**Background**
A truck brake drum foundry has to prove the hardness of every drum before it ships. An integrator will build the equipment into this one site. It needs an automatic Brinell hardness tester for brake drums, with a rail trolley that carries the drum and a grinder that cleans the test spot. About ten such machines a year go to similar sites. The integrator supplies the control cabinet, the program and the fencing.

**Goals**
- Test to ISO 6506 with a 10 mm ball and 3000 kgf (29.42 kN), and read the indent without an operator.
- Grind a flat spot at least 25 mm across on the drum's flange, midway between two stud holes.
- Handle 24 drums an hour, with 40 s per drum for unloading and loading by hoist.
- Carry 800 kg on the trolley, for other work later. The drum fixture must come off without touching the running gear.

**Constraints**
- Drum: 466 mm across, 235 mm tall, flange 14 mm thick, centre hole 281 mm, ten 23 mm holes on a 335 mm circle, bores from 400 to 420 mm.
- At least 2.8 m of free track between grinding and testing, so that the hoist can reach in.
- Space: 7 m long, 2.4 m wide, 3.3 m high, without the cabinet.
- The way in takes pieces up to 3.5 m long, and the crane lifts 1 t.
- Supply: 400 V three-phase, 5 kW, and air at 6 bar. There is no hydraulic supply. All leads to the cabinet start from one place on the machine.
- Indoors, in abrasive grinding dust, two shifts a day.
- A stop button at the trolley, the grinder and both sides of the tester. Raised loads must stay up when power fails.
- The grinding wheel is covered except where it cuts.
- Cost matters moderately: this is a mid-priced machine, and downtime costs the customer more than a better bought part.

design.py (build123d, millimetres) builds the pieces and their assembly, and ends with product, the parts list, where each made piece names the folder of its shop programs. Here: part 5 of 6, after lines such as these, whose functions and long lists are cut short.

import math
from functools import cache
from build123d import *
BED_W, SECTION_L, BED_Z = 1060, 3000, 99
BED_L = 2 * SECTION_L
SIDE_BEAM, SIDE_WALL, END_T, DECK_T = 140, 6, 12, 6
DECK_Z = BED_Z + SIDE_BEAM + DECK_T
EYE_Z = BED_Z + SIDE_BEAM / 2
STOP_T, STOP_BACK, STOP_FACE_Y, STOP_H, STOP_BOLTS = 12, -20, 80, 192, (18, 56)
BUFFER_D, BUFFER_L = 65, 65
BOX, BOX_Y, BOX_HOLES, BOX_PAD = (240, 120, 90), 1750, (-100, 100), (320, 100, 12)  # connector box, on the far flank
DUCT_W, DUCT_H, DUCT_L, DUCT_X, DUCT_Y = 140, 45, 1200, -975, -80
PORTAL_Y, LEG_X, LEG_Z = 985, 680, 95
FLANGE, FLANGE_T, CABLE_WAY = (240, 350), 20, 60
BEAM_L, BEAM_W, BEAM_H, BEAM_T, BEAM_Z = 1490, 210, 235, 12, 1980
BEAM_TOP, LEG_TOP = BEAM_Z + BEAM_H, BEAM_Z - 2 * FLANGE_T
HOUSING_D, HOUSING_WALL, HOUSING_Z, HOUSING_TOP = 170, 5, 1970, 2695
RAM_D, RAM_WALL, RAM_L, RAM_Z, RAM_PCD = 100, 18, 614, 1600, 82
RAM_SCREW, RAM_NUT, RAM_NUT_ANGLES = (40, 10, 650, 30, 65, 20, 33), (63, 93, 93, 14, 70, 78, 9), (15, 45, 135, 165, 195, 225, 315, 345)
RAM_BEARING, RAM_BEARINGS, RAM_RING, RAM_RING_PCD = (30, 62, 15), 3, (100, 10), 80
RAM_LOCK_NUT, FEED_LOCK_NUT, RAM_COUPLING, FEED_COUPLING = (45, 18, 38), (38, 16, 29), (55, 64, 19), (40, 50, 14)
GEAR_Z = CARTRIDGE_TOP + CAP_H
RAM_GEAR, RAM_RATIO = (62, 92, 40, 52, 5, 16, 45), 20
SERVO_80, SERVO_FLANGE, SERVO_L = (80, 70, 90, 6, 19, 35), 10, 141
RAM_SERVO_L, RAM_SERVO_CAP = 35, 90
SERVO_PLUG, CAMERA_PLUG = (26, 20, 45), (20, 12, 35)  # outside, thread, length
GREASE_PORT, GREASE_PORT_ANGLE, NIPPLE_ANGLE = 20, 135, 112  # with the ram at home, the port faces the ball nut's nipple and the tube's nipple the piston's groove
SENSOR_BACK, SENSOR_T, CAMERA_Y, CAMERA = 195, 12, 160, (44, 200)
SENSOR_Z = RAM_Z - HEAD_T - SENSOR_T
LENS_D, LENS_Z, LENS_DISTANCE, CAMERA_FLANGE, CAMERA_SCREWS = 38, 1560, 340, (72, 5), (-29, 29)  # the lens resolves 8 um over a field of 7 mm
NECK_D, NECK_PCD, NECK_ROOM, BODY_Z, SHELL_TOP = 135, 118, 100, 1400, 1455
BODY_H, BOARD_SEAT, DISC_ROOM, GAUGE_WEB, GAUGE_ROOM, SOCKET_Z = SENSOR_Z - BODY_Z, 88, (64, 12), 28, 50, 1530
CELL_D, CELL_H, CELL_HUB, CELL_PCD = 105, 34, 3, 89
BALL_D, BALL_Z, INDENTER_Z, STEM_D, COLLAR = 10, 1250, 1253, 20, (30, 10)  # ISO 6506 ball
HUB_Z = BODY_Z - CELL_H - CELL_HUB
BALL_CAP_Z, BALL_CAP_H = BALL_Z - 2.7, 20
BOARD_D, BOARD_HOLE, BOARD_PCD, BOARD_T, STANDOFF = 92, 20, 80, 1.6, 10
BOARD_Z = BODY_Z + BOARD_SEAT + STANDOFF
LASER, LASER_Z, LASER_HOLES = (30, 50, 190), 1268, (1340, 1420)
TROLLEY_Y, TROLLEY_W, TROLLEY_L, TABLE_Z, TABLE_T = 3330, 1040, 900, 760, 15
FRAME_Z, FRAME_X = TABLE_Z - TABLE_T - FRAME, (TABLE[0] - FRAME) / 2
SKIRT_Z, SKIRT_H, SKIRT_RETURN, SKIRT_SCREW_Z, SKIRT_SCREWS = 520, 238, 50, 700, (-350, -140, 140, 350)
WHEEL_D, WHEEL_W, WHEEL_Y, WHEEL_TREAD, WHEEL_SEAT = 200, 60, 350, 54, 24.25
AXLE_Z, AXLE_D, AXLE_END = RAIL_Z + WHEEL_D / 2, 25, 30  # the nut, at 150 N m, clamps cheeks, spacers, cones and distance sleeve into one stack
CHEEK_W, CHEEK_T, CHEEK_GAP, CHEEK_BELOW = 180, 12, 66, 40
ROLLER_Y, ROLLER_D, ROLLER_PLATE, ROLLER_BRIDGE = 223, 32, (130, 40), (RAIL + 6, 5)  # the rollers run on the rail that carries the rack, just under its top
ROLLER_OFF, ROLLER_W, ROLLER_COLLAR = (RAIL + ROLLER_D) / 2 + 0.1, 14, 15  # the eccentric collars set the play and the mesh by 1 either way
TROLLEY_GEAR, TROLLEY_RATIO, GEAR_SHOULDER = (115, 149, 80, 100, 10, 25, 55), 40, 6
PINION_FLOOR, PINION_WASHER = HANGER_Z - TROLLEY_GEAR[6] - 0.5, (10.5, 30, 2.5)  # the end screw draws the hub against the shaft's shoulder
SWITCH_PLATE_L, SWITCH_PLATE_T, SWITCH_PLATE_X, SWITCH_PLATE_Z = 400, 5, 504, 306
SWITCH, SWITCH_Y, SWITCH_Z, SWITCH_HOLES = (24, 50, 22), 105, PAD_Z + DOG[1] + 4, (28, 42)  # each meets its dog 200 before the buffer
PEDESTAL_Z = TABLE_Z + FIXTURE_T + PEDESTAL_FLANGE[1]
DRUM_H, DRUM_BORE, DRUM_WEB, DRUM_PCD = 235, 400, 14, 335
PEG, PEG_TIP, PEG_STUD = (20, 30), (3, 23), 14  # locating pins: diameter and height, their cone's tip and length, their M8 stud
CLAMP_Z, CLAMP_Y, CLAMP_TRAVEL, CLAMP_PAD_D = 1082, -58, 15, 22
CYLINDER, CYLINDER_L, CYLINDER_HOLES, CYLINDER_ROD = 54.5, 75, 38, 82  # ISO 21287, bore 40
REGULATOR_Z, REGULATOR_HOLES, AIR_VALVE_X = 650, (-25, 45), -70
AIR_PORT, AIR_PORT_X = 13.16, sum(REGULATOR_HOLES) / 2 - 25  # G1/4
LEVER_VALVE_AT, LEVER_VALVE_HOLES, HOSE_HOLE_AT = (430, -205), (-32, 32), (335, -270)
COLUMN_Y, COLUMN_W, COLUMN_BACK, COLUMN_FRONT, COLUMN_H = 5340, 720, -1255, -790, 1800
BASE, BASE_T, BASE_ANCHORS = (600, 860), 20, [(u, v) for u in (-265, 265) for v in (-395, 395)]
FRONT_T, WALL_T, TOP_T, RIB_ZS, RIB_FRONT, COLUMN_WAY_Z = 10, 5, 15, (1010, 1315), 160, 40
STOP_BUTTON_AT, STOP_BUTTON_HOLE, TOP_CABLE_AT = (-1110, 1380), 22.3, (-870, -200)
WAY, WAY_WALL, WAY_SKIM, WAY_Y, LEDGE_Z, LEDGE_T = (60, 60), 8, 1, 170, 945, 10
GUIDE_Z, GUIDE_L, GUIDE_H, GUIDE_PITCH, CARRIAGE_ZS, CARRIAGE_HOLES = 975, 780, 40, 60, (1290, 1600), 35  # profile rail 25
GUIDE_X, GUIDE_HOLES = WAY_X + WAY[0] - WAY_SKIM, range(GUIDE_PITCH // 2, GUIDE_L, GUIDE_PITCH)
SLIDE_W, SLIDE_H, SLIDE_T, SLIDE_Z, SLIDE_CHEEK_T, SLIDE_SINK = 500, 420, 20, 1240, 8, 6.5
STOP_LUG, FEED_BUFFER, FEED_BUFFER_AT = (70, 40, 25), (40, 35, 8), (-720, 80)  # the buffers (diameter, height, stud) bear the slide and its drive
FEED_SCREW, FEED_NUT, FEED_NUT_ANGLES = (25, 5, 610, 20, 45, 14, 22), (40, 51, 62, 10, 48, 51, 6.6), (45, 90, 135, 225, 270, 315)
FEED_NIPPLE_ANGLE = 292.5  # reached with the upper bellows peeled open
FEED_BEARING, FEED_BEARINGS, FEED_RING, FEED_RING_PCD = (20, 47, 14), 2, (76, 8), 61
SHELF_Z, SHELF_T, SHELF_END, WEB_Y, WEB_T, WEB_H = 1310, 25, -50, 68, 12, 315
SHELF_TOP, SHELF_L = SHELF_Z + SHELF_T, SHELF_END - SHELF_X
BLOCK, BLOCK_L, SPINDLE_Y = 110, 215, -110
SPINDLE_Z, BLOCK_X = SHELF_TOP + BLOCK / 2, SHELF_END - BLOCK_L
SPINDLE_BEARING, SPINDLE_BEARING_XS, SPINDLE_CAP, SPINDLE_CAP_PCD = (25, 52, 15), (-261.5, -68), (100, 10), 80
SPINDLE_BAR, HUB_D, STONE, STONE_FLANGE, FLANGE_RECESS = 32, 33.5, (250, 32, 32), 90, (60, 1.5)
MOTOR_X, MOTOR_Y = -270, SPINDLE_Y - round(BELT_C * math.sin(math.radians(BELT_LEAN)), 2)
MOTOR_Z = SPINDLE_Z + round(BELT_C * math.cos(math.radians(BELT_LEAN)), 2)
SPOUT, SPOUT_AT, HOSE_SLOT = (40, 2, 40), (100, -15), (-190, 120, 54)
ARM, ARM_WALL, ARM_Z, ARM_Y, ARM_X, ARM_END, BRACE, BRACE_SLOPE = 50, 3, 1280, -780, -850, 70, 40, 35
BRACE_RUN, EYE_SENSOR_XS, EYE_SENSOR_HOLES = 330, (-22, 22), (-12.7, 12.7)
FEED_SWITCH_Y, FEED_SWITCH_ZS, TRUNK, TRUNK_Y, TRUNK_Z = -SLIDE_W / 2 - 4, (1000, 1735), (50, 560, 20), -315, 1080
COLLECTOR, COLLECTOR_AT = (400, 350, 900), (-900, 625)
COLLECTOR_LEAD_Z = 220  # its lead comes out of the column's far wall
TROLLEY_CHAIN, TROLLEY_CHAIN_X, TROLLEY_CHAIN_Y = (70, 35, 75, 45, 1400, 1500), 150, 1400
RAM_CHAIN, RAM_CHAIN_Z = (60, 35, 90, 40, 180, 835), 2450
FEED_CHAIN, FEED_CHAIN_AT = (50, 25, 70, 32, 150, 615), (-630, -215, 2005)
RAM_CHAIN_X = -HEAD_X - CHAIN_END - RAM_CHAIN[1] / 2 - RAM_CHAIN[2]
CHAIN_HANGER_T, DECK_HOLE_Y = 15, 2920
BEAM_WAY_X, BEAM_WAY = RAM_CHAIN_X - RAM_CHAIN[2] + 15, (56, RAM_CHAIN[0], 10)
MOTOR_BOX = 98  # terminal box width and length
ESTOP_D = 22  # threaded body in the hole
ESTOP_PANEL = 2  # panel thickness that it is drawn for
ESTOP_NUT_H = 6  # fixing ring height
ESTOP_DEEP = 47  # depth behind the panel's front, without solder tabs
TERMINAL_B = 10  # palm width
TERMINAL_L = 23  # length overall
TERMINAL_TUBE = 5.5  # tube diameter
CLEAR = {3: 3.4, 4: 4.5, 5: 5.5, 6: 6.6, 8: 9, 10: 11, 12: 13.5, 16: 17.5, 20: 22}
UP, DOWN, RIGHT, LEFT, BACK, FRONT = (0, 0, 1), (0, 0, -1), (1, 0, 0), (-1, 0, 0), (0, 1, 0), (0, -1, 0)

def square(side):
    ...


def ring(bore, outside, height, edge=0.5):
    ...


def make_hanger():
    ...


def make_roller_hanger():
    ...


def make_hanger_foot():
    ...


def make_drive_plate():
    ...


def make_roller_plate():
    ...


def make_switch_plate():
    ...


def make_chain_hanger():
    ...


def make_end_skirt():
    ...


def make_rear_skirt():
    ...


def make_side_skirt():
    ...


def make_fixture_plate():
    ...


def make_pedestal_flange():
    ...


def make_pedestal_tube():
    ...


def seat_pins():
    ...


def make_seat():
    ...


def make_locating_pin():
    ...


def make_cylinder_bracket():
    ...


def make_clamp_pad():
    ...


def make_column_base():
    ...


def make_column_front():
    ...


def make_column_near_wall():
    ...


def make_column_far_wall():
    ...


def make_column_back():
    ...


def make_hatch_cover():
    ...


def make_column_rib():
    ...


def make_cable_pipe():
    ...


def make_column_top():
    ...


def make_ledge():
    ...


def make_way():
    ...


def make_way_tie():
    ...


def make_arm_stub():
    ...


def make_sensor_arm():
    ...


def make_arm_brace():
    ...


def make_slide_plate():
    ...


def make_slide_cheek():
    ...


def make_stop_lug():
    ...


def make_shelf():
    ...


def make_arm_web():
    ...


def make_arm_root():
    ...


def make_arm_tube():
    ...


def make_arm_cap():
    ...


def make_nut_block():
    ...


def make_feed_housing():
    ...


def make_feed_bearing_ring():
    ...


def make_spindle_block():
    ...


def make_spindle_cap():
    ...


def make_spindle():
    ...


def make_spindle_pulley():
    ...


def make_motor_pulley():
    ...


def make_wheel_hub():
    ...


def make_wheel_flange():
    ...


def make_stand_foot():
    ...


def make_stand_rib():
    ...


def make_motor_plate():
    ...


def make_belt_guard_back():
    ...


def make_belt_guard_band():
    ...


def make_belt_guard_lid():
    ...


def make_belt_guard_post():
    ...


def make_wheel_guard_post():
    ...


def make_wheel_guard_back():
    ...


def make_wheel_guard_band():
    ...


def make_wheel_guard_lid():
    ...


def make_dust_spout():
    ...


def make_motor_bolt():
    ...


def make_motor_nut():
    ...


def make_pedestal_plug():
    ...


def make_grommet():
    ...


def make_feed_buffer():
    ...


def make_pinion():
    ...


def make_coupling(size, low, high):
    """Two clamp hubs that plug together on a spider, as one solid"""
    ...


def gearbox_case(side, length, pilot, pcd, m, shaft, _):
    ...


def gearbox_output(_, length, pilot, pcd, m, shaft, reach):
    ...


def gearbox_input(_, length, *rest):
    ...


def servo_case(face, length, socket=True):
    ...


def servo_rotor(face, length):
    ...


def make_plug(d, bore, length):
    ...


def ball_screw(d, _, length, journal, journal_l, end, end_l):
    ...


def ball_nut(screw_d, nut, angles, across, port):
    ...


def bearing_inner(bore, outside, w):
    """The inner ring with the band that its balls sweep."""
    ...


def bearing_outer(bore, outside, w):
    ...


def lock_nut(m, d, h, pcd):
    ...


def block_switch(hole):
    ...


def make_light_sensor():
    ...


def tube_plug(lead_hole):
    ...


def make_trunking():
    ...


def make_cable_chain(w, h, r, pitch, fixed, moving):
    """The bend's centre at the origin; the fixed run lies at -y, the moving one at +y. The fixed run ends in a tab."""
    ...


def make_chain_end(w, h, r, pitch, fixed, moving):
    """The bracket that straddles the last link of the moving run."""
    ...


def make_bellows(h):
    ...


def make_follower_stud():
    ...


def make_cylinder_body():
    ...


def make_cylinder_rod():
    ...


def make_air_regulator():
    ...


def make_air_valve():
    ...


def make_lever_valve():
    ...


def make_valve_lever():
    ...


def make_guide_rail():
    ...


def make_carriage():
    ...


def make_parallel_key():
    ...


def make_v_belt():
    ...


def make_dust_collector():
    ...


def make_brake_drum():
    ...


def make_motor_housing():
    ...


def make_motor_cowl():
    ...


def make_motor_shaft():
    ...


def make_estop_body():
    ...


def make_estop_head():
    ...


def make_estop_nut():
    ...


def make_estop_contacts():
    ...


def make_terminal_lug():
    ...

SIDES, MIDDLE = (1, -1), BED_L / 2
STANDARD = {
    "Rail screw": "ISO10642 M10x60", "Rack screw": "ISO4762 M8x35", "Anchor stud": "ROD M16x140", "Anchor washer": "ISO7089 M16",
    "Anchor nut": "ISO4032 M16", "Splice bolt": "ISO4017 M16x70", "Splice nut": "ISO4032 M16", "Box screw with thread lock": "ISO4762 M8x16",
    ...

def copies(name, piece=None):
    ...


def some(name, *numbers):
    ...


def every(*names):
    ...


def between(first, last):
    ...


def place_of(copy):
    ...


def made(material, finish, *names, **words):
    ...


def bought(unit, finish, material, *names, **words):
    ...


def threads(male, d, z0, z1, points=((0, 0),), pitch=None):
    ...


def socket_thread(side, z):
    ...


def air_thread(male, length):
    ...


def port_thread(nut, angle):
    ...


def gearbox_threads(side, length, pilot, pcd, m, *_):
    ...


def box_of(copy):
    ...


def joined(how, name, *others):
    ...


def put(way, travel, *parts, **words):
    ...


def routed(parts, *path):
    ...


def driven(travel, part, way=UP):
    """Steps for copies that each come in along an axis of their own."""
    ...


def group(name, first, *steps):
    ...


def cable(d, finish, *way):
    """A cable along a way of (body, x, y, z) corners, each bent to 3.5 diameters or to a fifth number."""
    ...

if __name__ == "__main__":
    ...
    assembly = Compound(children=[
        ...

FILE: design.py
        *copies("Hanger", make_hanger()),  # Hanger
        *copies("Roller hanger", make_roller_hanger()),  # Roller hanger
        *copies("Hanger foot", make_hanger_foot()),  # Hanger foot
        *copies("Hanger screw"),  # Hanger screw
        *copies("Drive plate", make_drive_plate()),  # Drive plate
        *copies("Roller plate", make_roller_plate()),  # Roller plate
        *copies("Side roller stud", make_follower_stud()),  # Side roller stud
        *copies("Side roller", ring(16.05, ROLLER_D, ROLLER_W)),  # Side roller
        *copies("Side roller nut"),  # Side roller nut
        *copies("Trolley gearbox case", gearbox_case(*TROLLEY_GEAR)),  # Trolley gearbox case
        *copies("Trolley gearbox output", gearbox_output(*TROLLEY_GEAR)),  # Trolley gearbox output
        *copies("Trolley gearbox input", gearbox_input(*TROLLEY_GEAR)),  # Trolley gearbox input
        *copies("Trolley gearbox screw"),  # Trolley gearbox screw
        *copies("Pinion", make_pinion()),  # Pinion
        *copies("Pinion washer", ring(*PINION_WASHER, 0)),  # Pinion washer
        *copies("Pinion screw with thread lock"),  # Pinion screw with thread lock
        *copies("Trolley servo case", servo_case(SERVO_80, SERVO_L)),  # Trolley servo case
        *copies("Trolley servo rotor", servo_rotor(SERVO_80, SERVO_L)),  # Trolley servo rotor
        *copies("Trolley servo screw"),  # Trolley servo screw
        *copies("Trolley servo plug", make_plug(*SERVO_PLUG)),  # Trolley servo plug
        *copies("Switch plate", make_switch_plate()),  # Switch plate
        *copies("Trolley limit switch", block_switch(5)),  # Trolley limit switch
        *copies("Trolley switch screw"),  # Trolley switch screw
        *copies("Chain hanger", make_chain_hanger()),  # Chain hanger
        *copies("End skirt", make_end_skirt()),  # End skirt
        *copies("Rear skirt", make_rear_skirt()),  # Rear skirt
        *copies("Side skirt", make_side_skirt()),  # Side skirt
        *copies("Skirt screw with thread lock"),  # Skirt screw with thread lock
        *copies("Air regulator", make_air_regulator()),  # Air regulator
        *copies("Air shut-off valve", make_air_valve()),  # Air shut-off valve
        *copies("Regulator screw"),  # Regulator screw
        *copies("Lever valve", make_lever_valve()),  # Lever valve
        *copies("Valve lever", make_valve_lever()),  # Valve lever
        *copies("Lever valve screw"),  # Lever valve screw
        *copies("Fixture plate", make_fixture_plate()),  # Fixture plate
        *copies("Fixture bolt"),  # Fixture bolt
        *copies("Pedestal flange", make_pedestal_flange()),  # Pedestal flange
        *copies("Pedestal tube", make_pedestal_tube()),  # Pedestal tube
        *copies("Seat", make_seat()),  # Seat
        *copies("Pedestal bolt"),  # Pedestal bolt
        *copies("Locating pin", make_locating_pin()),  # Locating pin
        *copies("Pedestal plug", make_pedestal_plug()),  # Pedestal plug
        *copies("Cylinder bracket", make_cylinder_bracket()),  # Cylinder bracket
        *copies("Bracket screw"),  # Bracket screw
        *copies("Clamp cylinder", make_cylinder_body()),  # Clamp cylinder
        *copies("Cylinder screw"),  # Cylinder screw
        *copies("Clamp cylinder rod", make_cylinder_rod()),  # Clamp cylinder rod
        *copies("Clamp pad", make_clamp_pad()),  # Clamp pad
        *copies("Brake drum", make_brake_drum()),  # Brake drum
        *copies("Trolley cable chain", make_cable_chain(*TROLLEY_CHAIN)),  # Trolley cable chain
        *copies("Trolley chain end", make_chain_end(*TROLLEY_CHAIN)),  # Trolley chain end
        *copies("Trolley chain screw"),  # Trolley chain screw
        *copies("Column base", make_column_base()),  # Column base
        *copies("Column stud"),  # Column stud
        *copies("Column washer"),  # Column washer
        *copies("Column nut"),  # Column nut
        *copies("Column front", make_column_front()),  # Column front
        *copies("Column back", make_column_back()),  # Column back
        *copies("Column near wall", make_column_near_wall()),  # Column near wall
        *copies("Column far wall", make_column_far_wall()),  # Column far wall
        *copies("Column rib", make_column_rib()),  # Column rib
        *copies("Column top", make_column_top()),  # Column top
        *copies("Ledge", make_ledge()),  # Ledge
        *copies("Cable pipe", make_cable_pipe()),  # Cable pipe
        *copies("Way", make_way()),  # Way
        *copies("Way tie", make_way_tie()),  # Way tie
        *copies("Way bolt"),  # Way bolt
        *copies("Arm stub", make_arm_stub()),  # Arm stub
        *copies("Sensor arm", make_sensor_arm()),  # Sensor arm
        *copies("Arm brace", make_arm_brace()),  # Arm brace
        *copies("Arm plug", tube_plug(0)),  # Arm plug
        *copies("Arm lead plug", tube_plug(18)),  # Arm lead plug
        *copies("Light sensor", make_light_sensor()),  # Light sensor
        *copies("Light sensor screw"),  # Light sensor screw
        *copies("Emergency stop button", make_estop_body()),  # Emergency stop button
        *copies("Stop button head", make_estop_head()),  # Stop button head
        *copies("Stop button contacts", make_estop_contacts()),  # Stop button contacts
        *copies("Stop button nut", make_estop_nut()),  # Stop button nut
        *copies("Hatch cover", make_hatch_cover()),  # Hatch cover
        *copies("Hatch screw with thread lock"),  # Hatch screw with thread lock
        *copies("Feed limit switch", block_switch(CLEAR[5])),  # Feed limit switch
        *copies("Feed switch screw"),  # Feed switch screw
        *copies("Trunking", make_trunking()),  # Trunking
        *copies("Trunking screw"),  # Trunking screw
        *copies("Guide rail", make_guide_rail()),  # Guide rail
        *copies("Guide rail screw"),  # Guide rail screw
        *copies("Carriage", make_carriage()),  # Carriage
        *copies("Carriage screw"),  # Carriage screw
        *copies("Feed buffer", make_feed_buffer()),  # Feed buffer
        *copies("Feed housing", make_feed_housing()),  # Feed housing
        *copies("Feed ball screw", ball_screw(*FEED_SCREW)),  # Feed ball screw
        *copies("Feed housing screw"),  # Feed housing screw
        *copies("Feed bearing inner", bearing_inner(*FEED_BEARING)),  # Feed bearing inner
        *copies("Feed bearing outer", bearing_outer(*FEED_BEARING)),  # Feed bearing outer
        *copies("Feed bearing ring", make_feed_bearing_ring()),  # Feed bearing ring
        *copies("Feed ring screw"),  # Feed ring screw
        *copies("Feed lock nut", lock_nut(FEED_SCREW[3], *FEED_LOCK_NUT)),  # Feed lock nut
        *copies("Feed coupling", make_coupling(FEED_COUPLING, FEED_SCREW[5], SERVO_80[4])),  # Feed coupling
        *copies("Feed servo case", servo_case(SERVO_80, SERVO_L)),  # Feed servo case
        *copies("Feed servo rotor", servo_rotor(SERVO_80, SERVO_L)),  # Feed servo rotor
        *copies("Feed servo screw"),  # Feed servo screw
        *copies("Feed servo plug", make_plug(*SERVO_PLUG)),  # Feed servo plug
        *copies("Nut block", make_nut_block()),  # Nut block
        *copies("Feed ball nut", ball_nut(FEED_SCREW[0], FEED_NUT, FEED_NUT_ANGLES, 90, FEED_NIPPLE_ANGLE)),  # Feed ball nut
        *copies("Feed nut screw"),  # Feed nut screw
        *copies("Nut block screw"),  # Nut block screw
        *copies("Slide plate", make_slide_plate()),  # Slide plate
        *copies("Slide cheek", make_slide_cheek()),  # Slide cheek
        *copies("Stop lug", make_stop_lug()),  # Stop lug
        *copies("Arm root", make_arm_root()),  # Arm root
        *copies("Arm bolt"),  # Arm bolt
        *copies("Arm tube", make_arm_tube()),  # Arm tube
        *copies("Arm cap", make_arm_cap()),  # Arm cap
        *copies("Shelf", make_shelf()),  # Shelf
        *copies("Arm web", make_arm_web()),  # Arm web
        *copies("Lower bellows", make_bellows(SLIDE_Z - LEDGE_Z)),  # Lower bellows
        *copies("Upper bellows", make_bellows(COLUMN_H - TOP_T - SLIDE_Z - SLIDE_H)),  # Upper bellows
        *copies("Feed cable chain", make_cable_chain(*FEED_CHAIN)),  # Feed cable chain
        *copies("Feed chain end", make_chain_end(*FEED_CHAIN)),  # Feed chain end
        *copies("Feed chain screw"),  # Feed chain screw
        *copies("Spindle", make_spindle()),  # Spindle
        *copies("Wheel hub", make_wheel_hub()),  # Wheel hub
        *copies("Spindle block", make_spindle_block()),  # Spindle block
        *copies("Block screw"),  # Block screw
        *copies("Spindle bearing inner", bearing_inner(*SPINDLE_BEARING)),  # Spindle bearing inner
        *copies("Spindle bearing outer", bearing_outer(*SPINDLE_BEARING)),  # Spindle bearing outer
        *copies("Spindle cap", make_spindle_cap()),  # Spindle cap
        *copies("Spindle cap screw"),  # Spindle cap screw
        *copies("Spindle key", make_parallel_key()),  # Spindle key
        *copies("Pulley nut with thread lock"),  # Pulley nut with thread lock
        *copies("Wheel nut"),  # Wheel nut
        *copies("Spindle pulley", make_spindle_pulley()),  # Spindle pulley
        *copies("Grinding wheel", ring(STONE[2], *STONE[:2])),  # Grinding wheel
        *copies("Wheel flange", make_wheel_flange()),  # Wheel flange
        *copies("Stand foot", make_stand_foot()),  # Stand foot
        *copies("Stand screw"),  # Stand screw
        *copies("Stand rib", make_stand_rib()),  # Stand rib
        *copies("Motor plate", make_motor_plate()),  # Motor plate
        *copies("Tension washer"),  # Tension washer
        *copies("Tension bolt"),  # Tension bolt
        *copies("Jack screw"),  # Jack screw
        *copies("Jack nut"),  # Jack nut
        *copies("Spindle motor housing", make_motor_housing()),  # Spindle motor housing
        *copies("Spindle motor cowl", make_motor_cowl()),  # Spindle motor cowl
        *copies("Spindle motor shaft", make_motor_shaft()),  # Spindle motor shaft
        *copies("Motor bolt", make_motor_bolt()),  # Motor bolt
        *copies("Motor nut", make_motor_nut()),  # Motor nut
        *copies("Motor pulley", make_motor_pulley()),  # Motor pulley
        *copies("Pulley set screw with thread lock"),  # Pulley set screw with thread lock
        *copies("V-belt", make_v_belt()),  # V-belt
        *copies("Belt guard back", make_belt_guard_back()),  # Belt guard back
        *copies("Belt guard band", make_belt_guard_band()),  # Belt guard band
        *copies("Belt guard lid", make_belt_guard_lid()),  # Belt guard lid
        *copies("Belt guard post", make_belt_guard_post()),  # Belt guard post
        *copies("Wheel guard back", make_wheel_guard_back()),  # Wheel guard back
        *copies("Wheel guard band", make_wheel_guard_band()),  # Wheel guard band
        *copies("Wheel guard lid", make_wheel_guard_lid()),  # Wheel guard lid
        *copies("Wheel guard post", make_wheel_guard_post()),  # Wheel guard post
        *copies("Guard screw with thread lock"),  # Guard screw with thread lock
        *copies("Dust spout", make_dust_spout()),  # Dust spout
        *copies("Dust collector", make_dust_collector()),  # Dust collector
        *copies("Grommet", make_grommet()),  # Grommet
        *copies("Earth terminal", make_terminal_lug()),  # Earth terminal
        *copies("Earth screw"),  # Earth screw
    ])

    S235, C45, ALLOY, SHAFT, BRONZE = "mild steel S235", "steel C45", "alloy steel 42CrMo4", "hardened shaft steel", "phosphor bronze"
    BLACK, RED, YELLOW, GREY, DARK, BRIGHT, PLASTIC = "#38383c paint", "#f03a1e paint", "#f2d21a paint", "#c9cbc8 paint", "blackened steel", "steel", "black plastic"
    RACK_SET, RAM_SET, FEED_SET = "helical rack and pinion set, module 3, 20 teeth, hardened", "ball screw 40 x 10 with flange nut, 50 kN", "ball screw 25 x 5 with flange nut, 17 kN"
    RAM_BOX, TROLLEY_BOX = "planetary gearbox 62, 20:1, 60 N m, 90 N m peak", "planetary gearbox 115, 40:1, 230 N m, 360 N m peak"
    RAM_MOTOR, SERVO = "servo motor 80, 1 kW, 3.2 N m, 3000 rpm, brake 3.2 N m, absolute encoder", "servo motor 80, 750 W, 2.4 N m, 3000 rpm, brake 3.2 N m, absolute encoder"
    STOP_BUTTON, FOOT_MOTOR = "emergency stop button 22 mm, 40 mm head, twist release, 2 NC", "IEC foot motor 90S B3, 1.5 kW, 2860 rpm, 230/400 V, spring-applied brake 4 N m, 24 V"
    TAPER, GUIDE, AIR_CYLINDER = "taper roller bearing 30205, 25 x 52 x 16.25", f"profile rail and carriage 25, {GUIDE_L} long", "short-stroke air cylinder, bore 40, stroke 30, 6 bar"
    GAUGE_UNIT, FOLLOWER, HAND_VALVE = "linear gauge 5 mm, 0.5 um, 24 V", "eccentric cam follower KRE32", "rotary hand valve 4/3, G1/4, with detents"
    STOP_STATION = "emergency stop station 68 x 68, 40 mm head, twist release, 2 NC"
    WHEELS = range(1, 5)
    TROLLEY_BACK, TROLLEY_ON = TROLLEY_Y - WHEEL_Y - WHEEL_D / 2 - STOP_FACE_Y - BUFFER_L, BED_L - STOP_FACE_Y - BUFFER_L - WHEEL_D / 2 - WHEEL_Y - TROLLEY_Y
    TEST_FORCE, PAYLOAD = 29420, 800  # N, which is 3000 kgf, and kg
    SPOT, SPOT_PASS = DRUM_PCD / 2 - 12.5, 16  # from the drum's axis to the test spot, and how far to each side of it the wheel grinds
    RAM_AXIS, FEED_AXIS = (0, PORTAL_Y, GEAR_Z), (GUIDE_X, COLUMN_Y, COLUMN_H)

    MOVING = {
        **{f"wheel {k}": [f"Wheel-{k}", *some("Wheel bearing outer", 2 * k - 1, 2 * k), *some("Hub seal", 2 * k - 1, 2 * k)] for k in WHEELS},
        **{f"side roller {k}": [f"Side roller-{k}"] for k in WHEELS},
        "pinion": every("Pinion", "Pinion washer", "Pinion screw with thread lock", "Trolley gearbox output"),
        "trolley rotor": every("Trolley servo rotor", "Trolley gearbox input"),
        "clamp": every("Clamp cylinder rod", "Clamp pad"),
        "valve lever": every("Valve lever"),
        "stop button": some("Stop button head", 1),
        "trolley stop button": some("Stop button head", 2),
        **{f"portal stop button {k}": some("Stop station head", k) for k in (1, 2)},
        "ram screw": every("Ram ball screw", "Ram bearing inner", "Ram lock nut", "Ram coupling", "Ram gearbox output"),
        "ram rotor": every("Ram servo rotor", "Ram gearbox input"),
        "sleeve": every("Measuring sleeve", "Transfer pin", "Transfer disc"),
        "gauge": every("Gauge plunger"),
        "feed screw": every("Feed ball screw", "Feed bearing inner", "Feed lock nut", "Feed coupling", "Feed servo rotor"),
        "spindle": every("Spindle", "Spindle bearing inner", "Spindle key", "Pulley nut with thread lock", "Wheel nut", "Spindle pulley", "Wheel hub", "Grinding wheel", "Wheel flange"),
        "spindle motor": every("Spindle motor shaft", "Motor pulley", "Pulley set screw with thread lock"),
    }
    CARRIERS = {
        "trolley": between("Table", "Brake drum") + every("Trolley chain end") + some("Trolley chain screw", 3, 4) + some("Grommet", 2) + some("Earth terminal", 3) + some("Earth screw", 3)
        + ["Emergency stop button-2", "Stop button contacts-2", "Stop button nut-2"],
        "ram": every("Ram", "Guide rod", "Piston", "Rod screw", "Ram ball nut", "Ram nut screw") + between("Head plate", "Laser screw") + every("Ram chain end") + some("Ram chain screw", 3, 4) + some("Grease nipple", 1),
        "feed": every("Carriage", "Carriage screw") + between("Nut block", "Arm web") + between("Spindle", "Dust spout") + some("Chain lug", 3) + every("Feed chain end") + some("Feed chain screw", 3, 4) + some("Grease nipple", 3),
    }
    COVERED = [copy for copy in every("Guide rail screw") if any(abs(place_of(copy).position.Z - z) < 60 for z in CARRIAGE_ZS)]
    TAKEN = {copy for body in MOVING.values() for copy in body}

    def bed_half(name, k):
        def own(*names):
            return [copy for copy in every(*names) if (sum(y for _, y, _ in box_of(copy)) > BED_L) == k]

        return group(name, own("Near deck", "Far deck"), put(DOWN, 200, own("Side beam")), put(DOWN, 200, own("End plate", "Cross member")), put(UP, 50, own("Rack pad", "Rail pad")),
                     put(UP, 50, own("Switch dog")), put(DOWN, 50, own("Corner foot", "Side foot")), *driven(80, own("Eye pad", "Box pad")), *driven(100, own("Splice lug", "Leg pad"), RIGHT))

    def wheel_steps(k):
        flanks = [step for n in (2 * k - 1, 2 * k) for part in (some("Wheel bearing outer", n) + some("Wheel bearing inner", n), some("Hub seal", n), some("Wheel spacer", n)) for step in driven(50, part)]
        return [group(f"wheel {k}", some("Wheel", k), *flanks[:3], *driven(50, some("Distance sleeve", k), DOWN), *flanks[3:]), put(DOWN, 330, f"@wheel {k}")]

    def stop_steps(k):
        return [group(f"stop {k}", some("Stop face", k), put(UP, 220, some("Stop cheek", 2 * k - 1, 2 * k))), put(UP, 100, f"@stop {k}")]

    def leg_steps(k):
        return [group(f"leg {k}", some("Leg", k), *driven(60, some("Leg foot", k), DOWN), put(UP, 40, some("Portal flange", k)),
                      *driven(160, some("Foot gusset", 2 * k - 1, 2 * k), BACK), *driven(120, some("Leg gusset", *range(4 * k - 3, 4 * k + 1)), RIGHT)),
                put((SIDES[k - 1], 0, 0), 250, f"@leg {k}")]

    def bearing_steps(name, way, travel, numbers):
        return [put(way, travel, some(f"{name} bearing inner", k), some(f"{name} bearing outer", k)) for k in numbers]

    def chain_steps(axis, out, aside):
        screws = f"{axis} chain screw"
        return [{"put": every(f"{axis} cable chain", f"{axis} chain end"), "in_place": "threaded"},
                routed(some(screws, 1, 2), Vector(out) * 50, Vector(aside) * 150),
                *driven(20, some(screws, 3, 4))]

    def under_the_bed(d, k, s, y):
        """From the connector box's gland plate in under the bed, and along it inside the wedges to y."""
        x, start, lane = GLAND_X + 8 * k, BOX_Y + s * (70 - 8 * k), LANE + 14 * k
        return [("frame", x, start, GLAND_LEVEL), ("frame", x, start, d / 2), ("frame", lane, start, d / 2), ("frame", lane, y, d / 2)]

    def up_the_leg(d, k, u, v, x, y):
        """Into the left leg's open foot, up it and along the beam."""
        leg = (u - LEG_X, PORTAL_Y + v)
        return under_the_bed(d, k, -1, leg[1]) + [("frame", *leg, d / 2), ("frame", *leg, BEAM_MID + u), ("frame", x, PORTAL_Y + y, BEAM_MID + u)]

    def to_the_station(k):
        _, x, y, z = end = at("frame", f"Stop station-{k}", 0, 0, 0)
        return under_the_bed(6, 7 + k, -1, y - 45) + [("frame", x, y - 45, 3), ("frame", x, y - 45, z), end]

    def to_the_head(d, k, u, v, y):
        fixed, moving, top = RAM_CHAIN_X - RAM_CHAIN[2], RAM_CHAIN_X + RAM_CHAIN[2], RAM_CHAIN_Z + RAM_CHAIN[2]
        return up_the_leg(d, k, u, v, fixed, y) + [("frame", fixed, PORTAL_Y + y, top, RAM_CHAIN[2] - 1), ("frame", moving, PORTAL_Y + y, top, RAM_CHAIN[2] - 1), ("ram", moving, PORTAL_Y + y, RAM_Z)]

    def in_the_conduit(u, v):
        x, far, y, z, r = DUCT_X - 165 - u, DUCT_Y + DUCT_L + 150, DUCT_Y - 35 - u, CONDUIT / 2 + v, 3 * CONDUIT
        return [("frame", GLAND_X - 12, BOX_Y + u, EYE_Z + v), ("frame", -760, BOX_Y + u, EYE_Z + v, r), ("frame", -960, BOX_Y + u, z, r), ("frame", x, BOX_Y + u, z, r), ("frame", x, y, z, r + u),
                ("frame", DUCT_X + 45 + u, y, z, r + u), ("frame", DUCT_X + 45 + u, far, z, r), ("frame", TROLLEY_CHAIN_X + u, far, z, r), ("frame", TROLLEY_CHAIN_X + u, DECK_HOLE_Y - v, z, r)]

    def to_the_trolley(u, v):
        x, low, r = TROLLEY_CHAIN_X + u, DECK_Z + TROLLEY_CHAIN[1] / 2 + v, TROLLEY_CHAIN[2] - v
        return in_the_conduit(u, v) + [("frame", x, DECK_HOLE_Y - v, low, 45), ("frame", x, TROLLEY_CHAIN_Y - r, low, r - 1), ("frame", x, TROLLEY_CHAIN_Y - r, low + 2 * r, r - 1),
                                       ("trolley", x, TROLLEY_CHAIN_Y + TROLLEY_CHAIN[5], low + 2 * r)]

    def into_the_column(d, k, v, w):
        """Through the cable pipe, and up inside the column."""
        x, y, z = TOP_CABLE_AT[0] - w, COLUMN_Y + v, BASE_T + COLUMN_WAY_Z + w
        *start, lane = under_the_bed(d, k, 1, y - 300)
        return [*start, lane, ("frame", lane[1], y, z), ("frame", x, y, z), ("frame", x, y, 400), ("frame", x, y + TOP_CABLE_AT[1], 620)]

    def up_the_column(d, k, v, w, z):
        *way, last = into_the_column(d, k, v, w)
        return [*way, last, (*last[:3], z)]

    def at(body, copy, *point):
        return (body, *(place_of(copy) * Pos(*point)).position)

    def shifted(stop, x=0, y=0, z=0):
        return (stop[0], stop[1] + x, stop[2] + y, stop[3] + z)

    def on_trolley(*way):
        return [("trolley", x, TROLLEY_Y + y, *rest) for x, y, *rest in way]

    def on_head(*way):
        return [("ram", x, PORTAL_Y + y, *rest) for x, y, *rest in way]

    def on_column(*way, body="frame"):
        return [(body, x, COLUMN_Y + y, *rest) for x, y, *rest in way]

    CORD, HOSE, CONDUIT, LANE = "black rubber", "blue plastic", 34, -380
    GLAND_X, GLAND_LEVEL, BEAM_MID = -BED_W / 2 - BOX[2], EYE_Z - BOX[1] / 2, BEAM_Z + BEAM_H / 2
    HEAD_RUN, TROLLEY_RUN, BOARD_TOP = RAM_CHAIN_X + RAM_CHAIN[2], DECK_Z + TROLLEY_CHAIN[1] / 2 + 2 * TROLLEY_CHAIN[2], BOARD_Z + BOARD_T + 4
    RAM_PLUG, TROLLEY_PLUG, FEED_PLUG = at("frame", "Ram servo plug-1", 0, -30, 20), at("trolley", "Trolley servo plug-1", 0, 0, SERVO_PLUG[2]), at("frame", "Feed servo plug-1", 0, 0, SERVO_PLUG[2])
    HEAD_PLUG, CELL_LEAD_Z, TROLLEY_STOP = at("ram", "Head plug-1", 30, 0, 21), BODY_Z + GAUGE_WEB + 7.5, at("trolley", "Stop button contacts-2", 0, 0, -ESTOP_DEEP)
    EARTH, EARTHS = "#7fae2a plastic", [at(body, f"Earth terminal-{k + 1}", TERMINAL_L - TERMINAL_B / 2, 0, TERMINAL_TUBE / 2) for k, body in enumerate(("frame", "frame", "trolley", "frame"))]
    CAMERA_TOP, MOTOR_ENTRY = SENSOR_Z + SENSOR_T + CAMERA[1] - 20 + CAMERA_PLUG[2], (MOTOR_X + 85, MOTOR_Y - MOTOR_BOX / 2 - 3, MOTOR_Z + 106.5)
    (FEED_X, FEED_Y, FEED_Z), FEED_R, AIR_Y = FEED_CHAIN_AT, FEED_CHAIN[2], -TROLLEY_L / 2 - 26
    CABLES = [
        cable(13, CORD, *up_the_leg(13, 0, -12, -12, BEAM_WAY_X + 16, -18), ("frame", BEAM_WAY_X + 16, PORTAL_Y - 18, BEAM_TOP + 25), ("frame", -200, PORTAL_Y - 55, BEAM_TOP + 170),
              ("frame", -112, PORTAL_Y - 45, HOUSING_TOP - 60), ("frame", -100, PORTAL_Y - 20, HOUSING_TOP + 30), shifted(RAM_PLUG, z=-55), RAM_PLUG),
        cable(6, CORD, *to_the_head(6, 1, 10, -10, 0), *on_head((HEAD_RUN, 0, SOCKET_Z)), ("ram", HEAD_RUN, *HEAD_PLUG[2:]), HEAD_PLUG),
        cable(4, CORD, at("ram", "Head socket-1", 0, 0, -15), *on_head((0, 40, SOCKET_Z), (-30, 0, SOCKET_Z), (-30, 0, BOARD_TOP))),
        cable(6, CORD, *to_the_head(6, 2, 12, 8, 14), *on_head((HEAD_RUN, 14, SENSOR_Z - 20), (HEAD_RUN, CAMERA_Y, SENSOR_Z - 20), (-80, CAMERA_Y + 20, RAM_Z + 60),
                                                               (-60, CAMERA_Y, CAMERA_TOP + 50), (0, CAMERA_Y, CAMERA_TOP + 50), (0, CAMERA_Y, CAMERA_TOP))),
        cable(5, CORD, *to_the_head(5, 3, 0, 16, -14), *on_head((HEAD_RUN, -14, SENSOR_Z - 6), (HEAD_RUN, SENSOR_BACK, SENSOR_Z - 6), (-35, SENSOR_BACK + 10, SENSOR_Z - 6), (-35, 330, 1490, 70), (-35, 270, 1350, 50),
                                                               (-35, 110, 1330), (-LASER[0] / 2, 110, 1330))),
        cable(3, CORD, *on_head((CELL_D / 2 + 5, 0, BODY_Z - CELL_H + 12), (72, 0, BODY_Z - CELL_H + 12), (72, 0, CELL_LEAD_Z), (16, 0, CELL_LEAD_Z),
                                (16, 0, BOARD_Z - 28), (4, 0, BOARD_Z - 8), (4, 0, BOARD_TOP + 22), (30, 0, BOARD_TOP + 22), (30, 0, BOARD_TOP))),
        cable(3, CORD, *on_head((-3, 0, BODY_Z + DISC_ROOM[1] + 60), (-3, 0, BOARD_TOP + 22), (0, 30, BOARD_TOP + 22), (0, 30, BOARD_TOP))),

        *[cable(4, CORD, *up_the_leg(4, 4 + k, -14 + 5 * k, 12, BEAM_WAY_X + 18, 8 + 6 * k), ("frame", BEAM_WAY_X + 18, PORTAL_Y + 8 + 6 * k, BEAM_TOP + 8), ("frame", -150, PORTAL_Y + 80, BEAM_TOP + 8),
                ("frame", -60 - 12 * k, PORTAL_Y + 150 - 10 * k, BEAM_TOP + 8), at("frame", switch, 0, 0, 70), at("frame", switch, 0, 0, 45)) for k, switch in enumerate(every("Ram limit switch"))],
        *[cable(6, CORD, *to_the_station(k)) for k in (1, 2)],
        cable(CONDUIT, CORD, *in_the_conduit(0, 0), ("frame", TROLLEY_CHAIN_X, DECK_HOLE_Y, DECK_Z - DECK_T - 30)),
        cable(10, CORD, *to_the_trolley(8, 0), *on_trolley((TROLLEY_CHAIN_X + 8, -220, TROLLEY_RUN)), shifted(TROLLEY_PLUG, -110), TROLLEY_PLUG),
        *[cable(4, CORD, *to_the_trolley(-4, 9 * s), *on_trolley((TROLLEY_CHAIN_X - 4, s * SWITCH_Y, TROLLEY_RUN - 9 * s), (SWITCH_PLATE_X - 11, s * SWITCH_Y, TROLLEY_RUN - 9 * s),
                                                                  (SWITCH_PLATE_X - 11, s * SWITCH_Y, SWITCH_Z + SWITCH[1]))) for s in SIDES],
        cable(5, CORD, *to_the_trolley(3, -9), *on_trolley((TROLLEY_CHAIN_X + 3, 220, TROLLEY_RUN + 9)), shifted(TROLLEY_STOP, y=-70), TROLLEY_STOP),
        cable(8, HOSE, *to_the_trolley(-9, 0), *on_trolley((TROLLEY_CHAIN_X - 9, -320, TROLLEY_RUN), (AIR_VALVE_X - 90, -320, SKIRT_Z - 60), (AIR_VALVE_X - 90, AIR_Y, SKIRT_Z - 60),
                                                           (AIR_VALVE_X - 90, AIR_Y, REGULATOR_Z - 80), (AIR_VALVE_X - 32, AIR_Y, REGULATOR_Z - 80))),
        cable(8, HOSE, *on_trolley((AIR_PORT_X + 50, AIR_Y, REGULATOR_Z - 24), (70, AIR_Y, REGULATOR_Z - 24), (55, AIR_Y, TABLE_Z - 15, 40), (160, AIR_Y, TABLE_Z - 15, 50),
                                   (190, AIR_Y, SKIRT_Z - 30), (190, HOSE_HOLE_AT[1] - 12, SKIRT_Z - 30),
                                   (HOSE_HOLE_AT[0], HOSE_HOLE_AT[1] - 12, SKIRT_Z - 30), (HOSE_HOLE_AT[0], HOSE_HOLE_AT[1] - 12, TABLE_Z + 90),
                                   (LEVER_VALVE_AT[0], LEVER_VALVE_AT[1] - 110, TABLE_Z + 9), (LEVER_VALVE_AT[0], LEVER_VALVE_AT[1] - 41, TABLE_Z + 9))),
        *[cable(8, HOSE, *on_trolley((LEVER_VALVE_AT[0] - 31, LEVER_VALVE_AT[1] + 20 * k, TABLE_Z + 9), (LEVER_VALVE_AT[0] - 62, LEVER_VALVE_AT[1] + 20 * k, TABLE_Z + 9),
                                     (LEVER_VALVE_AT[0] - 62, LEVER_VALVE_AT[1] + 20 * k, TABLE_Z + 80), (HOSE_HOLE_AT[0] + 6 - 14 * k, HOSE_HOLE_AT[1] + 6, TABLE_Z + 80),
                                     (HOSE_HOLE_AT[0] + 6 - 14 * k, HOSE_HOLE_AT[1] + 6, FRAME_Z - 30),
                                     (0, -10 * (2 * k - 1), FRAME_Z - 30), (0, -10 * (2 * k - 1), PEDESTAL_Z + 60), (0, CLAMP_Y - y, PEDESTAL_Z + 170), (0, CLAMP_Y - y, CLAMP_Z - CYLINDER / 2 - 16)))
          for k, y in enumerate((8, CYLINDER_L - 8))],
        cable(10, CORD, *into_the_column(10, 0, 12, 10), (*shifted(FEED_PLUG, TOP_CABLE_AT[0] - 10 - FEED_PLUG[1], TOP_CABLE_AT[1] + 12), 140), shifted(FEED_PLUG, TOP_CABLE_AT[0] - 10 - FEED_PLUG[1]), FEED_PLUG),
        cable(9, CORD, *into_the_column(9, 1, -12, 10), *on_column((TOP_CABLE_AT[0] - 10, TOP_CABLE_AT[1] - 12, COLUMN_H + 80), (FEED_X - FEED_R, FEED_Y - 120, COLUMN_H + 40),
                                                                     (FEED_X - FEED_R, FEED_Y, COLUMN_H + 7, 30), (FEED_X - FEED_R, FEED_Y, FEED_Z + FEED_R, FEED_R - 1), (FEED_X + FEED_R, FEED_Y, FEED_Z + FEED_R, FEED_R - 1)),
              *on_column((FEED_X + FEED_R, FEED_Y, SHELF_TOP + 8, 30), (FEED_X, FEED_Y, SHELF_TOP + 8, 30), (FEED_X, FEED_Y - 100, SHELF_TOP + 60), (-420, MOTOR_ENTRY[1] - 70, MOTOR_ENTRY[2]),
                         (MOTOR_ENTRY[0], MOTOR_ENTRY[1] - 70, MOTOR_ENTRY[2]), MOTOR_ENTRY, body="feed")),
        cable(6, CORD, *up_the_column(6, 2, 0, -2, 1050), *on_column((STOP_BUTTON_AT[0], -260, 1250), (STOP_BUTTON_AT[0], -260, STOP_BUTTON_AT[1]),
                                                                 (STOP_BUTTON_AT[0], ESTOP_DEEP - COLUMN_W / 2, STOP_BUTTON_AT[1]))),
        *[cable(4, CORD, *up_the_column(4, 3 + k, 14 - 7 * k, -12, TRUNK_Z + TRUNK[1] / 2), *on_column((TOP_CABLE_AT[0], TRUNK_Y - 6 * k, TRUNK_Z + TRUNK[1] / 2),
                                                                                 (COLUMN_FRONT + 12, TRUNK_Y - 6 * k, TRUNK_Z + TRUNK[1] / 2), (COLUMN_FRONT + 12, TRUNK_Y - 12, z), (COLUMN_FRONT + 12, FEED_SWITCH_Y - SWITCH[1], z)))
          for k, z in enumerate(FEED_SWITCH_ZS)],
        *[cable(4, CORD, *up_the_column(4, 5 + k, -7 * k - 3, -18, ARM_Z + 5 * s), *on_column((ARM_X, ARM_Y, ARM_Z + 5 * s), (ARM_END + 20, ARM_Y, ARM_Z + 5 * s),
                                                                                 (ARM_END + 20, ARM_Y - 31, ARM_Z + 36 * s), (x, ARM_Y - 31, ARM_Z + 36 * s), (x, ARM_Y - 31, ARM_Z + 16 * s)))
          for k, (x, s) in enumerate(zip(EYE_SENSOR_XS, SIDES))],
        cable(9, CORD, *into_the_column(9, 7, 0, 16)[:-2], *on_column((COLLECTOR_AT[0], 0, COLLECTOR_LEAD_Z), (COLLECTOR_AT[0], COLLECTOR_AT[1] - COLLECTOR[1] / 2, COLLECTOR_LEAD_Z))),
        cable(SPOUT[0], CORD, at("feed", "Dust spout-1", 0, 0, SPOUT[2]), *on_column((-175, SPINDLE_Y + SPOUT_AT[0], SPINDLE_Z + SPOUT_AT[1], 120), (-290, SPINDLE_Y + SPOUT_AT[0], SHELF_Z - 340, 120), body="feed"),
              *on_column((-500, COLLECTOR_AT[1] - COLLECTOR[1] / 4, COLLECTOR[2] - 70, 120), (COLLECTOR_AT[0] + COLLECTOR[0] / 2 + 30, COLLECTOR_AT[1] - COLLECTOR[1] / 4, COLLECTOR[2] - 70))),
        cable(4, EARTH, ("frame", GLAND_X + 64, BOX_Y - 70, GLAND_LEVEL), ("frame", GLAND_X + 64, BOX_Y - 70, 80), (*EARTHS[0][:3], 80), EARTHS[0]),
        cable(4, EARTH, *up_the_leg(4, 7, 2, 0, BEAM_WAY_X, -14), ("frame", BEAM_WAY_X, PORTAL_Y - 14, BEAM_TOP + 9), shifted(EARTHS[1], y=8), EARTHS[1]),
        cable(4, EARTH, *to_the_trolley(0, 0), *on_trolley((TROLLEY_CHAIN_X, -345, TROLLEY_RUN), (TROLLEY_CHAIN_X, -345, TROLLEY_RUN + 48)), shifted(EARTHS[2], z=-28), EARTHS[2]),
        cable(4, EARTH, *into_the_column(4, 8, 0, 4)[:-2], shifted(EARTHS[3], z=-60), EARTHS[3]),
    ]

    product = {
        "name": "Portal Brinell hardness tester with rail trolley and spot grinder",
        "yearly": 10,
        "pieces": {
            **made(S235, BLACK, "Side beam", "Cross member", "End plate", "Near deck", "Far deck", "Rack pad", "Rail pad", "Corner foot", "Side foot", "Eye pad", "Splice lug", "Leg pad", "Box pad",
                   "Stop cheek", "Stop face", "Switch dog", "Side tube", "End tube", "Cross tube", "Wheel cheek", "Hanger", "Roller hanger", "Hanger foot", "Drive plate", "Roller plate", "Switch plate", "Chain hanger",
                   "Wiper plate", "Sensor plate", "Head body", "Head shell", "Head lid", "Fixture plate"),
            **made(C45, BLACK, "Rail"),
            **made(S235, RED, "Leg", "Leg foot", "Foot gusset", "Leg gusset", "Portal flange", "Beam bottom", "Beam top", "Beam side", "Beam end", "Diaphragm", "Chain lug", "Housing tube",
                   "Housing flange", "Head plate", "Pedestal flange", "Pedestal tube", "Column base", "Column front", "Column back", "Column near wall", "Column far wall",
                   "Column rib", "Column top", "Hatch cover", "Ledge", "Way", "Arm stub", "Sensor arm", "Arm brace", "Slide plate", "Slide cheek", "Stop lug", "Shelf", "Arm web", "Stand foot", "Stand rib", "Motor plate",
                   "Beam back", "Hand hole cover", "Cable pipe", "Way tie", "Arm root", "Arm tube", "Arm cap"),
            **made(S235, YELLOW, "End skirt", "Rear skirt", "Side skirt", "Spindle block", "Belt guard back", "Belt guard band", "Belt guard lid", "Belt guard post", "Wheel guard back", "Wheel guard band",
                   "Wheel guard lid", "Wheel guard post", "Dust spout"),
            **made(S235, GREY, "Table"),
            **made(S235, RED, "Seat", threads=[thread for x, y, z in (pin.position for pin in seat_pins()) for thread in threads(False, 8, z, z - PEG_STUD - 2, [(x, y)])]),
            **made("galvanised steel DX51D", "zinc steel", "Floor duct"),
            **made(S235, DARK, "Cylinder bracket", "Nut block"),
            **made(C45, RED, "Bearing cartridge", "Motor cap", "Wheel"),
            **made(C45, DARK, "Feed housing", "Gland", "Ram bearing ring", "Feed bearing ring", "Wheel spacer", "Distance sleeve", "Spindle cap", "Spindle pulley", "Motor pulley", "Wheel hub", "Wheel flange", "Transfer disc"),
            **made(C45, DARK, "Axle", threads=threads(True, 20, -CHEEK_GAP - 2 * CHEEK_T - 3, -CHEEK_GAP - 2 * CHEEK_T - AXLE_END)),
            **made(C45, DARK, "Clamp pad"),
            **made(C45, DARK, "Locating pin", threads=threads(True, 8, -2.5, -PEG_STUD)),
            **made(C45, BRIGHT, "Spindle"),
            **made(SHAFT, "chrome", "Ram", "Guide rod"),
            **made(BRONZE, "bronze", "Piston"),
            **made("stainless steel 304", "stainless steel", "Nose"),
            **made(ALLOY, BRIGHT, "Measuring sleeve"),
            **made(ALLOY, DARK, "Indenter", threads=threads(True, 14, 4, 12.5, pitch=1) + threads(True, 16, HUB_Z - INDENTER_Z + 4, HUB_Z - INDENTER_Z + 24, pitch=1.5)),
            **made(ALLOY, DARK, "Ball cap", threads=threads(False, 14, BALL_CAP_H, 8, pitch=1)),
            **made("spring steel", BRIGHT, "Sleeve spring"),
            **made("FR4", "green plastic", "Signal board"),
            **{name: {"bought": size, **({"finish": "zinc steel"} if size.split()[0] in ("ISO4017", "ISO4032", "ISO7089", "ROD") else {})} for name, size in STANDARD.items()},
            **bought("hex flange bolt M8 x 40, class 8.8, zinc plated, DIN 6921", "zinc steel", "steel", "Motor bolt", grams=23, threads=threads(True, 8, -2.5, -40)),
            **bought("serrated flange nut M8, class 8, zinc plated, DIN 6923", "zinc steel", "steel", "Motor nut", grams=8, threads=threads(False, 8, 0, 8)),
            **bought("large washer ISO7093 M10, 30 x 2.5, zinc steel", "zinc steel", "steel", "Pinion washer"),
            **bought("hardened pull dowel ISO 8735, 12 m6 x 30, tapped M6", RED, "steel", "Cartridge pin"),  # painted over with the housing
            **bought("hardened pull dowel ISO 8735, 10 m6 x 24, tapped M6", BRIGHT, "steel", "Gland pin"),
            **bought("wrapped bush ISO 3547, 100 x 105 x 40, steel-backed PTFE, runs dry", "tin", "steel", "Ram bush"),
            **bought("wrapped bush ISO 3547, 20 x 23 x 15, steel-backed PTFE, runs dry", "tin", "steel", "Rod bush"),
            **bought("straight grease nipple DIN 71412 A, taper thread M6 x 1", "zinc steel", "steel", "Grease nipple", grams=3.1, threads=threads(True, 6, 0, -5.5)),
            **bought(f"push-in plug for a {GREASE_PORT} mm hole", PLASTIC, "rubber", "Port plug"),
            **bought("screw plug DIN 910 M16 x 1.5", "zinc steel", "steel", "Pedestal plug", threads=threads(True, 16, 0, -12, pitch=1.5)),
            **bought("bare ring terminal 6 mm2, M6", "tin", "copper, tinned", "Earth terminal", grams=2.1),
            **bought(f"open rubber grommet for a {CABLE_WAY} mm hole", "black rubber", "rubber", "Grommet"),
            **bought("rubber edge protection profile for 12 mm plate, cut to length", "black rubber", "rubber", "Beam grommet"),
            **bought("precision levelling wedge, 50 kN", "#6f8a80 paint", "cast iron", "Levelling wedge"),
            **bought("eye bolt DIN580 M20, 1200 kg, steel C15E, zinc-plated", "zinc steel", "steel", "Eye bolt", grams=419, threads=threads(True, 20, 0, -30)),
            **bought("connector box with four keyed plugs, an earth bar and a gland plate below, IP65", "grey paint", "aluminium", "Connector box", grams=2500),
            **bought(f"polyurethane crane buffer {BUFFER_D} x {BUFFER_L}, M12", "#d8281e plastic", "rubber", "End buffer", threads=threads(True, 12, 0, -14)),
            **bought("rubber buffer 20 x 35, M6", "black rubber", "rubber", "Ram buffer", threads=threads(True, 6, 0, -9)),
            **bought("polyurethane buffer 40 x 35, 95 Shore A, M8", "black rubber", "rubber", "Feed buffer", threads=threads(True, FEED_BUFFER[2], 0, -10)),
            **bought(RACK_SET, DARK, "steel", "Rack", "Pinion"),
            **bought("rod wiper 100 x 108 x 7", "black rubber", "rubber NBR", "Wiper"),
            **bought("rod wiper 20 x 26 x 4", "black rubber", "rubber NBR", "Rod wiper"),
            **bought(RAM_SET, BRIGHT, "steel", "Ram ball screw", threads=threads(True, RAM_SCREW[3], RAM_BEARINGS * RAM_BEARING[2], RAM_SCREW[4], pitch=1.5)),
            **bought(RAM_SET, BRIGHT, "steel", "Ram ball nut", threads=port_thread(RAM_NUT, 0)),
            **bought(FEED_SET, BRIGHT, "steel", "Feed ball screw", threads=threads(True, FEED_SCREW[3], FEED_BEARINGS * FEED_BEARING[2], FEED_SCREW[4], pitch=1)),
            **bought(FEED_SET, BRIGHT, "steel", "Feed ball nut", threads=port_thread(FEED_NUT, FEED_NIPPLE_ANGLE)),
            **bought("angular contact thrust bearing 30TAC62, 30 x 62 x 15, 60 degrees, sealed", BRIGHT, "steel", "Ram bearing inner", "Ram bearing outer", grams=112),
            **bought("angular contact bearing 7204, 20 x 47 x 14, sealed", BRIGHT, "steel", "Feed bearing inner", "Feed bearing outer", grams=55),
            **bought("ball bearing 6205-2RS, 25 x 52 x 15", BRIGHT, "steel", "Spindle bearing inner", "Spindle bearing outer", grams=64),
            **bought(TAPER, BRIGHT, "steel", "Wheel bearing outer", grams=50),
            **bought(TAPER, BRIGHT, "steel", "Wheel bearing inner", grams=100),
            **bought("rotary shaft seal 35 x 52 x 7", "black rubber", "rubber NBR", "Hub seal"),
            **bought("precision lock nut M30 x 1.5, 45 x 18, with three axial locking screws", DARK, "steel", "Ram lock nut", threads=threads(False, 30, 0, RAM_LOCK_NUT[1], pitch=1.5)),
            **bought("precision lock nut M20 x 1, 38 x 16, with three axial locking screws", DARK, "steel", "Feed lock nut", threads=threads(False, 20, 0, FEED_LOCK_NUT[1], pitch=1)),
            **bought("jaw coupling 55 with clamp hubs, keyed bores 20 and 16, 75 N m, 150 N m peak", "aluminium", "steel", "Ram coupling"),
            **bought("jaw coupling 40 with clamp hubs, keyed bores 14 and 19, 17 N m", "aluminium", "aluminium", "Feed coupling"),
            **bought(RAM_BOX, "aluminium", "aluminium", "Ram gearbox case", grams=1200, threads=gearbox_threads(*RAM_GEAR)),
            **bought(RAM_BOX, BRIGHT, "steel", "Ram gearbox output", "Ram gearbox input"),
            **bought(TROLLEY_BOX, "aluminium", "aluminium", "Trolley gearbox case", grams=6500, threads=gearbox_threads(*TROLLEY_GEAR)),
            **bought(TROLLEY_BOX, BRIGHT, "steel", "Trolley gearbox output", threads=threads(False, 10, -TROLLEY_GEAR[6], 25 - TROLLEY_GEAR[6])),
            **bought(TROLLEY_BOX, BRIGHT, "steel", "Trolley gearbox input"),
            **bought(RAM_MOTOR, "#2a2a2c paint", "aluminium", "Ram servo case", grams=900),
            **bought(RAM_MOTOR, YELLOW, "aluminium", "Ram servo cover", grams=2500, threads=socket_thread(SERVO_80[0] - 2, RAM_SERVO_CAP - 30)),
            **bought(RAM_MOTOR, BRIGHT, "steel", "Ram servo rotor"),
            **bought(SERVO, "#2a2a2c paint", "aluminium", "Trolley servo case", "Feed servo case", grams=2500, threads=socket_thread(SERVO_80[0], SERVO_L - 25)),
            **bought(SERVO, BRIGHT, "steel", "Trolley servo rotor", "Feed servo rotor", grams=700),
            **bought("keyed hybrid servo plug, angled, 630 V 20 A", PLASTIC, "zinc", "Ram servo plug", threads=threads(False, SERVO_PLUG[1], 0, 10, pitch=1)),
            **bought("keyed hybrid servo plug, 630 V 20 A", "zinc", "zinc", "Trolley servo plug", "Feed servo plug", threads=threads(False, SERVO_PLUG[1], 0, 10, pitch=1)),
            **bought("keyed plug M12, 8 poles, 2 A", "yellow plastic", "PA6", "Camera plug", threads=threads(False, CAMERA_PLUG[1], 0, 10, pitch=1)),
            **bought(FOOT_MOTOR, RED, "aluminium", "Spindle motor housing", grams=11000),
            **bought(FOOT_MOTOR, RED, "steel", "Spindle motor cowl", grams=625),
            **bought(FOOT_MOTOR, BRIGHT, "steel", "Spindle motor shaft", grams=3875),
            **bought("inductive proximity sensor M8, 2 mm on all metals, 24 V", "stainless steel", "stainless steel", "Ram limit switch", threads=threads(True, 8, 0, HOUSING_WALL - 0.3, pitch=1)),
            **bought("inductive proximity sensor, block, 8 mm, tapped M5, 24 V", "yellow plastic", "PA6", "Trolley limit switch", threads=threads(False, 5, 0, SWITCH[2], [(0, v) for v in SWITCH_HOLES])),
            **bought("inductive proximity sensor, block, 8 mm, 24 V", "yellow plastic", "PA6", "Feed limit switch"),
            **bought("photoelectric sensor, 24 V", "blue plastic", "ABS", "Light sensor"),
            **bought(STOP_BUTTON, PLASTIC, "PA6", "Emergency stop button", grams=14, threads=threads(True, ESTOP_D, -13, -0.5, pitch=1.5)),
            **bought(STOP_BUTTON, "red plastic", "PA6", "Stop button head", grams=14),
            **bought(STOP_BUTTON, "grey plastic", "PA6", "Stop button nut", grams=4, threads=threads(False, ESTOP_D, -ESTOP_PANEL - ESTOP_NUT_H, -ESTOP_PANEL, pitch=1.5)),
            **bought(STOP_BUTTON, "grey plastic", "PA6", "Stop button contacts", grams=28),
            **bought(STOP_STATION, "yellow plastic", "PC", "Stop station", grams=180),
            **bought(STOP_STATION, "red plastic", "PA6", "Stop station head", grams=14),
            **bought("ribbed end plug for tube 50 x 50 x 3", PLASTIC, "HDPE", "Arm plug"),
            **bought("ribbed end plug for tube 50 x 50 x 3, with cable entry", PLASTIC, "HDPE", "Arm lead plug"),
            **bought("cable trunking 50 x 20", "grey plastic", "PVC", "Trunking"),
            **bought("cable drag chain 60 x 35, R90", PLASTIC, "PA6", "Ram cable chain", "Ram chain end"),
            **bought("cable drag chain 70 x 35, R75", PLASTIC, "PA6", "Trolley cable chain", "Trolley chain end"),
            **bought("cable drag chain 50 x 25, R70", PLASTIC, "PA6", "Feed cable chain", "Feed chain end"),
            **bought("way bellows, coated fabric, 10 pleats, 28 to 400 long, self-adhesive hook-and-loop ends", "black rubber", "fabric", "Lower bellows", "Upper bellows"),
            **bought("spoke load cell 50 kN, 2 mV/V", "stainless steel", "steel", "Load cell", threads=threads(False, 16, -CELL_HUB, CELL_H - 3, pitch=1.5)),
            **bought("tungsten carbide ball 10 mm, ISO 6506", BRIGHT, "steel", "Carbide ball"),
            **bought(GAUGE_UNIT, "stainless steel", "stainless steel", "Depth gauge", threads=threads(True, 12, 2, GAUGE_WEB - DISC_ROOM[1], pitch=1)),
            **bought(GAUGE_UNIT, "stainless steel", "stainless steel", "Gauge plunger"),
            **bought("brass board pillar M3, 10 high", "brass", "brass", "Standoff", threads=threads(True, 3, 0, -6) + threads(False, 3, STANDOFF, 4)),
            **bought("panel socket M12 A, 8 poles, M16 x 1.5, with leads, 30 V, 2 A", "nickel", "brass, nickel plated", "Head socket", grams=21,
                     threads=threads(True, 16, 0, -15, pitch=1.5) + threads(False, 12, 4, -5, pitch=1)),
            **bought("keyed plug M12 A, 8 poles, angled, 2 A", PLASTIC, "PA6", "Head plug", threads=threads(True, 12, 0, -8, pitch=1)),
            **bought(f"measuring camera with telecentric lens, {LENS_D} clear, working distance {LENS_DISTANCE}, coaxial light, 24 V 6 W", "#2a2a2c paint", "aluminium", "Camera", grams=650,
                     threads=threads(True, CAMERA_PLUG[1], CAMERA[1] - 20, CAMERA[1] - 10, pitch=1)),
            **bought("laser range sensor, 24 V 2 W", PLASTIC, "aluminium", "Laser range sensor", grams=450),
            **bought(FOLLOWER, BRIGHT, "steel", "Side roller stud", threads=threads(True, 12, 12, 25, pitch=1.5)),
            **bought(FOLLOWER, BRIGHT, "steel", "Side roller"),
            **bought("air filter regulator G1/4, set to 6 bar", "aluminium", "aluminium", "Air regulator", grams=450, threads=air_thread(False, 10)),
            **bought("air shut-off valve G1/4 with elbow", "yellow plastic", "aluminium", "Air shut-off valve", grams=200, threads=air_thread(True, 8)),
            **bought(HAND_VALVE, "aluminium", "aluminium", "Lever valve"),
            **bought(HAND_VALVE, PLASTIC, "ABS", "Valve lever"),
            **bought(AIR_CYLINDER, "aluminium", "aluminium", "Clamp cylinder", grams=391, threads=threads(False, 6, 0, 16, square(CYLINDER_HOLES))),
            **bought(AIR_CYLINDER, "chrome", "steel", "Clamp cylinder rod", grams=52, threads=threads(False, 8, CYLINDER_ROD, CYLINDER_ROD - 14)),
            **bought("truck brake drum 466 x 235, the work", "#9a9a96 paint", "cast iron", "Brake drum", prop=True),
            **bought(GUIDE, BRIGHT, "steel", "Guide rail"),
            **bought(GUIDE, BRIGHT, "steel", "Carriage", grams=510, threads=threads(False, 6, GUIDE_H, GUIDE_H - 8, square(CARRIAGE_HOLES))),
            **bought("parallel key DIN6885 A 6 x 6 x 20, steel C45", BRIGHT, "steel", "Spindle key"),
            **bought("grinding wheel 250 x 32 x 32, A60, 40 m/s", "#8c8f94 paint", "ceramic", "Grinding wheel", grams=3580),
            **bought("V-belt A, inside length 775", "black rubber", "rubber", "V-belt", flexible=True),
            **bought("dust collector 400 V 750 W", "#ecece8 paint", "steel", "Dust collector", grams=45000),
        },
        "bodies": {"frame": every("Near deck"), **{name: [copy for copy in body if copy not in TAKEN] for name, body in CARRIERS.items()}, **MOVING},
        "joins": [
            *joined("weld", "Side beam", "Near deck", "Far deck", "End plate", "Cross member", "Corner foot", "Side foot", "Eye pad", "Splice lug", "Leg pad", "Box pad"),
            *joined("weld", "Near deck", "End plate", "Cross member", "Rack pad", "Rail pad"), *joined("weld", "Far deck", "End plate", "Cross member", "Rack pad", "Rail pad"),
            *joined("weld", "Switch dog", "Rack pad"), *[[f"Stop cheek-{k}", f"Stop face-{(k + 1) // 2}", "weld"] for k in range(1, 9)],
            *joined("weld", "Leg", "Leg foot", "Foot gusset", "Leg gusset", "Portal flange"), *joined("weld", "Foot gusset", "Leg foot"), *joined("weld", "Leg gusset", "Portal flange"),
            *joined("weld", "Beam bottom", "Portal flange", "Beam side", "Beam back", "Beam end", "Diaphragm"), *joined("weld", "Beam top", "Beam side", "Beam back", "Beam end", "Chain lug"),
            *joined("weld", "Beam side", "Beam end", "Diaphragm"), *joined("weld", "Beam back", "Beam end", "Diaphragm"),
            *joined("weld", "Table", "Side tube", "End tube", "Cross tube"), *joined("weld", "Side tube", "End tube", "Cross tube", "Wheel cheek", "Hanger", "Roller hanger", "Switch plate"),
            *joined("weld", "Hanger foot", "Hanger", "Roller hanger"), *joined("weld", "Chain hanger", "End tube"), *joined("weld", "Pedestal tube", "Pedestal flange", "Seat"),
            *[pair for wall in ("Column front", "Column back", "Column near wall", "Column far wall") for pair in joined("weld", wall, "Column base", "Column top", "Column rib")],
            *joined("weld", "Column front", "Column near wall", "Column far wall", "Ledge", "Cable pipe"), *joined("weld", "Column back", "Column near wall", "Column far wall"),
            *joined("weld", "Way", "Way tie"), *joined("weld", "Arm stub", "Column near wall", "Sensor arm", "Arm brace"), *joined("weld", "Arm brace", "Column near wall"),
